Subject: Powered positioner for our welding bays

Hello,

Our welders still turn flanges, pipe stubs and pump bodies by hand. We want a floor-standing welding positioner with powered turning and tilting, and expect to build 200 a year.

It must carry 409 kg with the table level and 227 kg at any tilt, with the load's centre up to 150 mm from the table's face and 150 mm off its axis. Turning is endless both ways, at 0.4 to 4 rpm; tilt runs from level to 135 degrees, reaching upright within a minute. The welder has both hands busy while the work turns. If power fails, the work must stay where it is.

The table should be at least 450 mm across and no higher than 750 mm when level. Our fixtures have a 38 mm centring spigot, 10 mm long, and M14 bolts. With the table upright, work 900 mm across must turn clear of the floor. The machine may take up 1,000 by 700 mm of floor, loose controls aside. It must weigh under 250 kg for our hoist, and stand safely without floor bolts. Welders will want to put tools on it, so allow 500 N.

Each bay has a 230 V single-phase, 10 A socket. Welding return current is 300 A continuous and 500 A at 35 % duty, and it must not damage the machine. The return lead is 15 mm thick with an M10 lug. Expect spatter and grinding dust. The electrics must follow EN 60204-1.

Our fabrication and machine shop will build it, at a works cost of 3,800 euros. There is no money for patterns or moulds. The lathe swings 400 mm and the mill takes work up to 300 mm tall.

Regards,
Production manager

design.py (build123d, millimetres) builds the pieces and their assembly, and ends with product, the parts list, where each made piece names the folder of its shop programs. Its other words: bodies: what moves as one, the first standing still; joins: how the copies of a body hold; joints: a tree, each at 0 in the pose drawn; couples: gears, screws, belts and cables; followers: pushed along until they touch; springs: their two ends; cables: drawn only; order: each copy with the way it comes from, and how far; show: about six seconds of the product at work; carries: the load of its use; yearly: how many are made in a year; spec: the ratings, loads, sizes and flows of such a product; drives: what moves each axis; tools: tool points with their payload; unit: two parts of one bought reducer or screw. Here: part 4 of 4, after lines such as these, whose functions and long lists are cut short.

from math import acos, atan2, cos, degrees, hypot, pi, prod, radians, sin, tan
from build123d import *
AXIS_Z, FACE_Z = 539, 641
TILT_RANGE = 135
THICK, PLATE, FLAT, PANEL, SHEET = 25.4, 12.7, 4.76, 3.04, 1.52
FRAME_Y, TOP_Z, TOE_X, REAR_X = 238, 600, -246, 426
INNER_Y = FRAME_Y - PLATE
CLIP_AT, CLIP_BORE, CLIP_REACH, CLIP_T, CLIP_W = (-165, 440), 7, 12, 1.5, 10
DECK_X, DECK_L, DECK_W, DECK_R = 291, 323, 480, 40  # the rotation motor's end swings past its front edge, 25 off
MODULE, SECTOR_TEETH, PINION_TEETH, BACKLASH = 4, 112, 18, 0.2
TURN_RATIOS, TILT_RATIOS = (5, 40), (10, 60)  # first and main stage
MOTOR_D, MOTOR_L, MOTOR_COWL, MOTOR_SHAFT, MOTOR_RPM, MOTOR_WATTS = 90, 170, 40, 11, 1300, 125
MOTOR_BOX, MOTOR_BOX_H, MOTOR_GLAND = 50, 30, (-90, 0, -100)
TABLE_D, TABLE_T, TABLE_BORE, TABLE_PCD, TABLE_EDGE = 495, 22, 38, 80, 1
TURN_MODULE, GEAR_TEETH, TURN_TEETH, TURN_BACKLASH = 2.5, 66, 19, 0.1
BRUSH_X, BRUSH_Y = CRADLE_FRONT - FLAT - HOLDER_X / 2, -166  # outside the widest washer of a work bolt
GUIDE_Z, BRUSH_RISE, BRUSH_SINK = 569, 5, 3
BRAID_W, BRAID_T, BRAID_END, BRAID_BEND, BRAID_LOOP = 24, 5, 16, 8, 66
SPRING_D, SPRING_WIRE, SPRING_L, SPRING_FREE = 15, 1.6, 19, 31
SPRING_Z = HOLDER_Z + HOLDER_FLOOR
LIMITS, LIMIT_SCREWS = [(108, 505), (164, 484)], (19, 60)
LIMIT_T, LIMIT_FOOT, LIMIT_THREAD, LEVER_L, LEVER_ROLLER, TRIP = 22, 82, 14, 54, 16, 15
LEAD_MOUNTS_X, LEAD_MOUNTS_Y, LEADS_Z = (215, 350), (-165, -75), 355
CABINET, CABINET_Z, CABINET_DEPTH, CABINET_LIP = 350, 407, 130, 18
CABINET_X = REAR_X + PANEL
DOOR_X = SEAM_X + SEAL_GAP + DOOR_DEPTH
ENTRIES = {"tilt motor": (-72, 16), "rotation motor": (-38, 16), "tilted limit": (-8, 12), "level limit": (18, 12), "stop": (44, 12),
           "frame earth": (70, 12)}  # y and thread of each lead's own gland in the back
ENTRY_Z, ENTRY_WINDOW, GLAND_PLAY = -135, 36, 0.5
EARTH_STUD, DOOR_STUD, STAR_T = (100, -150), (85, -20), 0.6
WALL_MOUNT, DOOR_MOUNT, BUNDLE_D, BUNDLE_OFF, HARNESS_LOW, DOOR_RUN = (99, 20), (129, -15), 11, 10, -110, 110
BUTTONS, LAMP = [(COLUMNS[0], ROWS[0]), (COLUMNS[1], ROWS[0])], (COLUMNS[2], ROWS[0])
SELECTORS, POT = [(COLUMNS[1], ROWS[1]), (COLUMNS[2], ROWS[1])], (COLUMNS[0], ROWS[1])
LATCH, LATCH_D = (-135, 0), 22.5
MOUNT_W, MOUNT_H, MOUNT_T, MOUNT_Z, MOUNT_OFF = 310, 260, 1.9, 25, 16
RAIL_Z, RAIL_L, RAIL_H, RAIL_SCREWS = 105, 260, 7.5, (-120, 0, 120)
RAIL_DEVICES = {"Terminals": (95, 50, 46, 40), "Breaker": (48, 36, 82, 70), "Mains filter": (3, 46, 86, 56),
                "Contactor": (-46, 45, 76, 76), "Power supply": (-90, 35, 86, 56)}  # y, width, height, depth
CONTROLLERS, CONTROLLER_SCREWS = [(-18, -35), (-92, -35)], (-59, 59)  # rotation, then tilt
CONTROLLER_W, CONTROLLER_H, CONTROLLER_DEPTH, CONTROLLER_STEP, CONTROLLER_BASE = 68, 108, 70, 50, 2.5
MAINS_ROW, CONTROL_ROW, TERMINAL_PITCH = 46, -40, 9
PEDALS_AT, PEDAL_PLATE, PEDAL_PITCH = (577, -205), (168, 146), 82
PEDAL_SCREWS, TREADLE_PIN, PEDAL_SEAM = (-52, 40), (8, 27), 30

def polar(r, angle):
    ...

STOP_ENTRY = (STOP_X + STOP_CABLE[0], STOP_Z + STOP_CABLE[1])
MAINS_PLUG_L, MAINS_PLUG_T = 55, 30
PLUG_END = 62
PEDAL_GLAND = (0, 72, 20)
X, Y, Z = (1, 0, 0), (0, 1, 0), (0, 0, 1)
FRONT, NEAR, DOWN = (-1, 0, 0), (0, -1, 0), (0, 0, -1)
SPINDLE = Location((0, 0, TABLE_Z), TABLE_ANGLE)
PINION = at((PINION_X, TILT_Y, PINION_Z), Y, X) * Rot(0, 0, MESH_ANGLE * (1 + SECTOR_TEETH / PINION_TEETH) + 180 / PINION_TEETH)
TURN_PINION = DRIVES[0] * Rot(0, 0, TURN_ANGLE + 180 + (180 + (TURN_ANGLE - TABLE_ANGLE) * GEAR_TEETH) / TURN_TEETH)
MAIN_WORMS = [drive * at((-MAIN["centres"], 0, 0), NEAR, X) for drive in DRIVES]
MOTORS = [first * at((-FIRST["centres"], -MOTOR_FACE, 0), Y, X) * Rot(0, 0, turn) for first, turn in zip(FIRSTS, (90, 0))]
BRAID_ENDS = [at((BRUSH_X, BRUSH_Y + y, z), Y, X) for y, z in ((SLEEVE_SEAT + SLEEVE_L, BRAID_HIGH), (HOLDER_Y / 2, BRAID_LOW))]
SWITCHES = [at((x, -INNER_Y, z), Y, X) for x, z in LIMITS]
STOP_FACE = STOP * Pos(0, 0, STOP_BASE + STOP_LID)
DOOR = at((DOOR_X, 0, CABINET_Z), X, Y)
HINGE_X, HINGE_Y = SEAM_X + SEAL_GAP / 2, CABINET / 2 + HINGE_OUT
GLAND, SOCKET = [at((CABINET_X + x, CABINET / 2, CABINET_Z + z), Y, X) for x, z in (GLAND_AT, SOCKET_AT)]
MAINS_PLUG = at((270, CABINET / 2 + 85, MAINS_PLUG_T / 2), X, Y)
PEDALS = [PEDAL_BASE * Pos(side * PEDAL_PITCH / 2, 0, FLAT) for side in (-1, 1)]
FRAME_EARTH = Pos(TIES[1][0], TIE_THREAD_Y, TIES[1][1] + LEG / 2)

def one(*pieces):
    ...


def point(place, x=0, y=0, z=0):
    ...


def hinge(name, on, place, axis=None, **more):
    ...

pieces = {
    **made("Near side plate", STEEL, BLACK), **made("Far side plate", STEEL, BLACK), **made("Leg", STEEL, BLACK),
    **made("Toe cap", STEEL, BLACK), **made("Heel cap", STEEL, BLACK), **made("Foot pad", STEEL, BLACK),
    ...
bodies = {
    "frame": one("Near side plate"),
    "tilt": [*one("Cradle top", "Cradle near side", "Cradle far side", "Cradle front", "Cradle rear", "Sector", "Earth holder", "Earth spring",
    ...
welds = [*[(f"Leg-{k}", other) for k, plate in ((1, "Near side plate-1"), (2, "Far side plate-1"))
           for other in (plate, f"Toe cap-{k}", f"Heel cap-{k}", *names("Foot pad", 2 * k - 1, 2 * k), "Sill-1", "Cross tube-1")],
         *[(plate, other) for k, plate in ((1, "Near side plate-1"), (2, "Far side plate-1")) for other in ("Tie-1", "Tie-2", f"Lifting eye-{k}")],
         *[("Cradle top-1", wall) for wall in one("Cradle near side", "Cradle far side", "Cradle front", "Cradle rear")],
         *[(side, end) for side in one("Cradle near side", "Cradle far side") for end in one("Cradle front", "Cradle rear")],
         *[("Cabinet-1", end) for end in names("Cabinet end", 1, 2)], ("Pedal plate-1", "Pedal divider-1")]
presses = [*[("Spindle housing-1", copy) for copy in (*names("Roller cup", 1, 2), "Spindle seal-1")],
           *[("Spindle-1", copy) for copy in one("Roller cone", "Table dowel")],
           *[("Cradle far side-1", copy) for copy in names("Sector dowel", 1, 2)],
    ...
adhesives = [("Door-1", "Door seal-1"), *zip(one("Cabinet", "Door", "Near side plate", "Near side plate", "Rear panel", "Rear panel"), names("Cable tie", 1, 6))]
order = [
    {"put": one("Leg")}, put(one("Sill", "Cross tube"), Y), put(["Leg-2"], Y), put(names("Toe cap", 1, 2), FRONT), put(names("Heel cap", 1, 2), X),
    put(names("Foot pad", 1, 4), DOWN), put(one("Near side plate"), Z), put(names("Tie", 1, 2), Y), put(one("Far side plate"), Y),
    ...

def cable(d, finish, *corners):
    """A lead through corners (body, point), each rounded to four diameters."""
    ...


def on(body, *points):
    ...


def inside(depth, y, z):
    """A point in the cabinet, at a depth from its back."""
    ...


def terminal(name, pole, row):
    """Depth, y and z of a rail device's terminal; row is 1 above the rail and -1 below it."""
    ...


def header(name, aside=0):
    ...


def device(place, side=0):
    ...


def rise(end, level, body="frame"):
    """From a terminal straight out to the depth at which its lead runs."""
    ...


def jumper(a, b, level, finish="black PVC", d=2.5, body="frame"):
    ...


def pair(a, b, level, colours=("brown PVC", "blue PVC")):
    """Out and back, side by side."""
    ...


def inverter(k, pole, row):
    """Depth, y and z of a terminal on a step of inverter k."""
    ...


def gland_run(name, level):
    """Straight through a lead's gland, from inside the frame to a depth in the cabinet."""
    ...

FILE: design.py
def entry(name, end, level):
    """Down to a gland, through it, and on to a terminal; one on the rail is reached from straight below."""
    below = [inside(level, end[1], RAIL_Z - 70)] * (end in EARTH_BAR)
    return on("frame", inside(-GLAND_RUN, ENTRIES[name][0], ENTRY_Z + 45)) + gland_run(name, level) + on("frame", *below) + rise(end, level)[::-1]


def motor_entry(k):
    """Through its gland and straight up into the underside of inverter k."""
    name, depth = ("rotation motor", "tilt motor")[k], MOUNT_OFF + MOUNT_T + 30
    return gland_run(name, depth) + on("frame", inside(depth, ENTRIES[name][0], CONTROLLERS[k][1] - CONTROLLER_H / 2))


def door_lead(k, start, end, d, finish):
    """Wire k of the bundle: down through the cabinet's tie and up through the door's, with a loop between them that lets the door open."""
    deep, aside = polar(4.2 * bool(k), 40 * k)
    level, door_level, wall = WALL_MOUNT[0] + deep, DOOR_RUN + deep / 3, CABINET / 2 - SHEET - BUNDLE_OFF + aside
    depth, y, z = DOOR_X - CABINET_X - SHEET - BUNDLE_OFF + deep, DOOR_MOUNT[0] + aside, DOOR_MOUNT[1]
    return cable(d, finish, *rise(start, level), *on("frame", inside(level, wall, WALL_MOUNT[1] + 45), inside(level, wall, HARNESS_LOW)),
                 *on("door", inside(depth, y, HARNESS_LOW), inside(depth, y, z + 20), inside(door_level, y, z + 20)), *rise(end, door_level, "door")[::-1])


def wall_lead(k, name, socket, *start):
    """Lead k of the three that follow the near plate and the rear panel, outside the rotation motor's loop."""
    out, up = polar(2.9, 120 * k + 90)
    x, y, z = REAR_X - BUNDLE_OFF - out, BUNDLE_OFF - INNER_Y + out, LEADS_Z + up
    return cable(5, "grey PVC", *on("frame", *start, (start[-1][0], y, z), (x, y, z), (x, ENTRIES[name][0] - 35, z)),
                 *entry(name, header(socket), 104 + 6 * k))


def limit_lead(k, name, socket):
    x, z = LIMITS[k]
    return wall_lead(2 - k, name, socket, (x, LIMIT_T / 2 - INNER_Y, z - LIMIT_FOOT))


def stop_lead():
    x, z = STOP_ENTRY
    return wall_lead(0, "stop", "J4", point(STOP_FACE, 0, -10, -30), (x, -FRAME_Y - 16, z), (x, 23 - INNER_Y, z))

def turn_lead():
    """About 620 hang free from motor to clip, and full tilt takes up 530; the loop's points are given on the frame"""
    x, y, z = CLIP_TOP
    lead = cable(7, "black rubber", *on("frame", CLIP_TOP, (x, y, z - 40), (CABINET_X - GLAND_RUN, y + 40, LEADS_Z)), *motor_entry(0))
    lead["through"][:0] = [["tilt", TURN_GLAND, list(NEAR)], ["frame", [TURN_GLAND[0] + 20, y - 4, 370], [0.38, 0, -0.92]],
                           ["frame", [265, y, 230], list(X)], ["frame", [x - 56, y, z], [0.2, 0, 0.98]]]
    return lead


def earth_braid():
    """The flat, sleeved braid from the plunger to its holder, in a loop that lets the plunger move."""
    (x, outer, high), (_, inner, low) = [point(end, 0, side * BRAID_END / 2, BRAID_T / 2) for end, side in zip(BRAID_ENDS, (-1, 1))]
    stations = [("brush", outer, high, Z), ("brush", outer + BRAID_BEND, high + BRAID_BEND, Y), ("tilt", BRUSH_Y + BRAID_LOOP, (high + low) / 2, DOWN),
                ("tilt", inner + BRAID_BEND, low - BRAID_BEND, NEAR), ("tilt", inner, low, Z)]
    return {"d": BRAID_T, "finish": "black PVC", "through": [[body, [x, y, z], list(run)] for body, y, z, run in stations]}


def pedal_cord(k):
    """Both pairs share the sheath as far as the tee."""
    x, y, z = PLUG_AT
    return cable(6, "black rubber", *on("frame", PLUG_AT, (x, y + 30, z), (x, y + 30, 3), (TEE[0], 150, 3), TEE,
                                        point(PEDALS[k], 0, PEDAL_GLAND[1] + 45, PEDAL_GLAND[2]), point(PEDALS[k], *PEDAL_GLAND)))


GLAND_RUN = 55
POT_TAGS = [(DOOR_X - SHEET - 13 - CABINET_X, POT[0] + y, POT[1] - 19) for y in (-6, 0, 6)]
(DOWN_BUTTON, UP_BUTTON), (MODE, POWER) = BUTTONS, SELECTORS
DOOR_TERMINALS = [device(POWER, -1), device(POWER), *[device(p, -1) for p in (LAMP, MODE, UP_BUTTON, DOWN_BUTTON)]]  # J3.1 to J3.6
DOOR_LINKS = [(device(POWER), device(LAMP, 1)), (device(POWER), device(MODE)), (device(MODE, 1), device(UP_BUTTON, 1)),
              (device(UP_BUTTON, 1), device(DOWN_BUTTON, 1))]
EARTH_BAR = [terminal("Terminals", pole, -1) for pole in (-1.3, -0.95, -0.55, -0.2, 0.2)]
STUD_TIPS = [(16, *EARTH_STUD), (DOOR_X - 16 - CABINET_X, *DOOR_STUD)]
TURN_GLAND, TILT_GLAND = [point(motor, *MOTOR_GLAND) for motor in MOTORS]
CLIP_TOP = (REAR_X - CLIP_BORE / 2 - CLIP_T, CLIP_AT[0] + CLIP_REACH, CLIP_AT[1] + 10)
PLUG_AT, CORD_AT, TEE = point(SOCKET, z=PLUG_END), point(GLAND, z=25), (PEDALS_AT[0] - 120, PEDALS_AT[1] + 145, 3)
EARTH_WIRE, CONTROL_WIRE, DC_WIRES = "#9bb52a PVC", "#27357a PVC", ("red PVC", "black PVC")

cables = [
    turn_lead(),
    cable(7, "black rubber", *on("frame", TILT_GLAND, point(MOTORS[1], MOTOR_GLAND[0] - 40, *MOTOR_GLAND[1:])), *motor_entry(1)),
    limit_lead(0, "tilted limit", "J6"), limit_lead(1, "level limit", "J5"), stop_lead(),
    cable(8, "black rubber", *on("frame", point(MAINS_PLUG, z=MAINS_PLUG_L), (CORD_AT[0], CORD_AT[1] + 60, MAINS_PLUG_T / 2), (CORD_AT[0], CORD_AT[1] + 60, CORD_AT[2]),
                                 (CORD_AT[0], 125, CORD_AT[2]), inside(84, 112, -90)), *rise(terminal("Terminals", 1, -1), 84)[::-1]),
    *pair(terminal("Terminals", 1, 1), terminal("Breaker", 1, 1), 100),
    *pair(terminal("Breaker", 1, -1), terminal("Mains filter", 1, -1), 96),
    *pair(terminal("Mains filter", 0, 1), terminal("Contactor", 0, 1), 104),
    *pair(terminal("Mains filter", -1, 1), terminal("Power supply", 0, 1), 110),
    *[wire for k in (0, 1) for wire in pair(terminal("Contactor", 1, -1), inverter(k, 1, MAINS_ROW), 106 + 6 * k)],
    *pair(terminal("Power supply", -1, -1), header("J1"), 124, DC_WIRES),
    *pair(terminal("Contactor", -1, -1), header("J2"), 112, DC_WIRES),
    *[jumper(header(socket), inverter(k, -2, CONTROL_ROW), 104 + 5 * k, "grey PVC", 4) for k, socket in enumerate(("J9", "J8"))],
    jumper(EARTH_BAR[3], STUD_TIPS[0], 66, EARTH_WIRE),
    door_lead(0, EARTH_BAR[4], STUD_TIPS[1], 2.5, EARTH_WIRE),
    cable(3.6, EARTH_WIRE, *on("frame", point(FRAME_EARTH, 4, 0, 2.5), point(FRAME_EARTH, 38, 0, 2.5), (REAR_X - 8, ENTRIES["frame earth"][0], 400)),
          *entry("frame earth", EARTH_BAR[2], 92)),
    *[jumper(EARTH_BAR[k], inverter(k, 3, MAINS_ROW), 116 + 3 * k, EARTH_WIRE) for k in (0, 1)],
    *[door_lead(k + 1, header("J3", 5 * k - 12.5), end, 1.6, CONTROL_WIRE) for k, end in enumerate(DOOR_TERMINALS)],
    *[door_lead(k + 7, inverter(0, k + 1, CONTROL_ROW), tag, 1.6, "grey PVC") for k, tag in enumerate(POT_TAGS)],
    *[jumper(a, b, DOOR_RUN, CONTROL_WIRE, 1.6, "door") for a, b in DOOR_LINKS],
    cable(4, "grey PVC", *on("frame", point(SOCKET, z=-10), point(SOCKET, z=-40), inside(72, 115, -100)), *rise(header("J7"), 72)[::-1]),
    pedal_cord(0), pedal_cord(1), earth_braid(),
]

MOTOR_TORQUE = MOTOR_WATTS / (MOTOR_RPM * pi / 30)
SPUR, TURN_SPUR = SECTOR_TEETH / PINION_TEETH, GEAR_TEETH / TURN_TEETH
TURN_EFFICIENCY = 0.87 * 0.62 * 0.98  # first worm at 2800 rpm, main worm at 560, spur pair; together 0.44 at the slowest setting and 0.32 from rest
TURN_TORQUE = MOTOR_TORQUE * prod(TURN_RATIOS) * TURN_SPUR * TURN_EFFICIENCY
TILT_TORQUE = MOTOR_TORQUE * prod(TILT_RATIOS) * SPUR * 0.35  # 0.24 from rest
TURN_LIMIT, TILT_LIMIT = 1.9, 1.1  # each inverter's torque limit, in rated torques
TURN_RPM = 4
LOAD_OFFSET, LEVEL_LOAD, UPRIGHT_KG = 150, round(409 * 9.81), 227

product = {
    "name": "Powered-tilt welding positioner",
    "yearly": 200,
    "pieces": pieces,
    "bodies": bodies,
    "joins": [*[[*pair, "weld"] for pair in welds], *[[*pair, "press"] for pair in presses], *[[*pair, "glue"] for pair in adhesives],
              *[["Rail-1", copy, "snap"] for copy in one(*RAIL_DEVICES)], ["Front cover-1", "Edge trim-1", "clamp"]],
    "joints": [
        hinge("tilt", "frame", Pos(0, 0, AXIS_Z), NEAR, range=[0, TILT_RANGE]),
        hinge("rotation", "tilt", Pos(0, 0, AXIS_Z)),
        hinge("turn pinion", "tilt", TURN_PINION), hinge("turn link", "tilt", MAIN_WORMS[0]), hinge("turn rotor", "tilt", MOTORS[0]),
        hinge("pinion", "frame", PINION, NEAR), hinge("tilt link", "frame", MAIN_WORMS[1]), hinge("tilt rotor", "frame", MOTORS[1]),
        {"name": "brush", "type": "slide", "on": "tilt", "moves": "brush", "at": [BRUSH_X, BRUSH_Y, GUIDE_Z], "axis": list(Z), "range": [-BRUSH_SINK, BRUSH_RISE]},
        # Each switch opens as the tilt reaches its end; the lever is run as far again, short of its whole overtravel
        hinge("tilted limit", "frame", SWITCHES[0], NEAR, range=[-2 * TRIP, 0]),
        hinge("level limit", "frame", SWITCHES[1], NEAR, range=[-TRIP, TRIP]),
        hinge("door", "frame", Pos(HINGE_X, HINGE_Y, CABINET_Z), range=[0, 143], after={"latch": 90}),
        hinge("latch", "door", DOOR * Pos(*LATCH), range=[0, 90], holds_by=one("Latch body", "Latch handle")),
        # A treadle is held up by its switch's own spring. Buttons, selectors and the knob are drawn at rest, without joints
        *[hinge(name, "frame", PEDALS[k] * Pos(0, *TREADLE_PIN), X, range=[0, 19], holds_by=[f"Pedal-{k + 1}", f"Treadle-{k + 1}"])
          for k, name in enumerate(("forward pedal", "reverse pedal"))],
    ],
    "couples": [
        {"follows": "turn pinion", "drive": "rotation", "ratio": -TURN_SPUR, "between": one("Turn pinion", "Table gear")},
        {"follows": "turn link", "drive": "turn pinion", "ratio": TURN_RATIOS[1], "between": one("Turn main worm", "Turn main wheel"), "unit": True},
        {"follows": "turn rotor", "drive": "turn link", "ratio": TURN_RATIOS[0], "between": one("Turn first worm", "Turn first wheel"), "unit": True},
        {"follows": "pinion", "drive": "tilt", "ratio": -SPUR, "between": one("Pinion shaft", "Sector")},
        {"follows": "tilt link", "drive": "pinion", "ratio": TILT_RATIOS[1], "between": one("Tilt main worm", "Tilt main wheel"), "unit": True},
        {"follows": "tilt rotor", "drive": "tilt link", "ratio": TILT_RATIOS[0], "between": one("Tilt first worm", "Tilt first wheel"), "unit": True},
    ],
    "followers": [{"joint": "brush", "between": one("Earth plunger", "Table"), "toward": 1},
                  {"joint": "tilted limit", "between": ["Limit lever-1", "Limit cam-1"], "toward": 1},
                  {"joint": "level limit", "between": ["Limit lever-2", "Limit cam-2"], "toward": 1}],
    "springs": [{"copy": "Earth spring-1", "from": ["tilt", [BRUSH_X, BRUSH_Y, SPRING_Z]], "to": ["brush", [BRUSH_X, BRUSH_Y, SPRING_Z + SPRING_L]]}],
    # The single-start main worms lock themselves at rest; at 4 rpm the rotation's doesn't, so its motor has a brake.
    # At its inverter's limit the tilt puts 220 N m on its reducer and the rotation 190, of the 230 that they are rated for; from rest they give 900 and 385.
    # 4 rpm is 2780 rpm at the motor, inside the reducer's 2800, with the rated torque. At 0.4 rpm the crest of the rated work takes 1.2 rated torques.
    "drives": [{"joint": "tilt", "by": one("Tilt motor case", "Tilt armature"), "rated": round(TILT_TORQUE, -1), "peak": round(TILT_LIMIT * TILT_TORQUE, -1),
                "speed": round(6 * MOTOR_RPM / (prod(TILT_RATIOS) * SPUR), 1), "brake": False},
               {"joint": "rotation", "by": one("Turn motor case", "Turn armature"), "rated": round(TURN_TORQUE), "peak": round(TURN_LIMIT * TURN_TORQUE),
                "speed": 6 * TURN_RPM, "brake": True}],
    # 227 kg at any tilt, 150 from the face and from the axis; 409 kg with the table level
    "tools": [{"on": "Table-1", "at": point(SPINDLE, LOAD_OFFSET, 0, TABLE_T + LOAD_OFFSET), "payload_kg": UPRIGHT_KG}],
    "carries": [{"on": one("Table"), "newtons": LEVEL_LOAD}],
    "cables": cables,
    "order": order,
    "show": [{"move": {"rotation": 90}, "seconds": 0.8}, {"move": {"tilt": 45}, "seconds": 0.7}, {"move": {"rotation": 360}, "seconds": 1.5},
             {"move": {"tilt": TILT_RANGE}, "seconds": 1.2}, {"move": {"rotation": 180}, "seconds": 1}, {"move": {"tilt": 0}, "seconds": 1.5}],
    "spec": {"grams": 215000, "volts": 230, "watts": 865,
             "loads": [{"on": "Table-1", "newtons": LEVEL_LOAD, "way": list(DOWN), "at": [-LOAD_OFFSET, 0, FACE_Z]},
                       {"on": "Deck-1", "newtons": 500, "way": list(DOWN), "at": [DECK_X + DECK_L - 20, 0, TOP_Z + PANEL]},
                       {"joint": "tilt", "newton_metres": 665}, {"joint": "rotation", "newton_metres": 334}]},
}
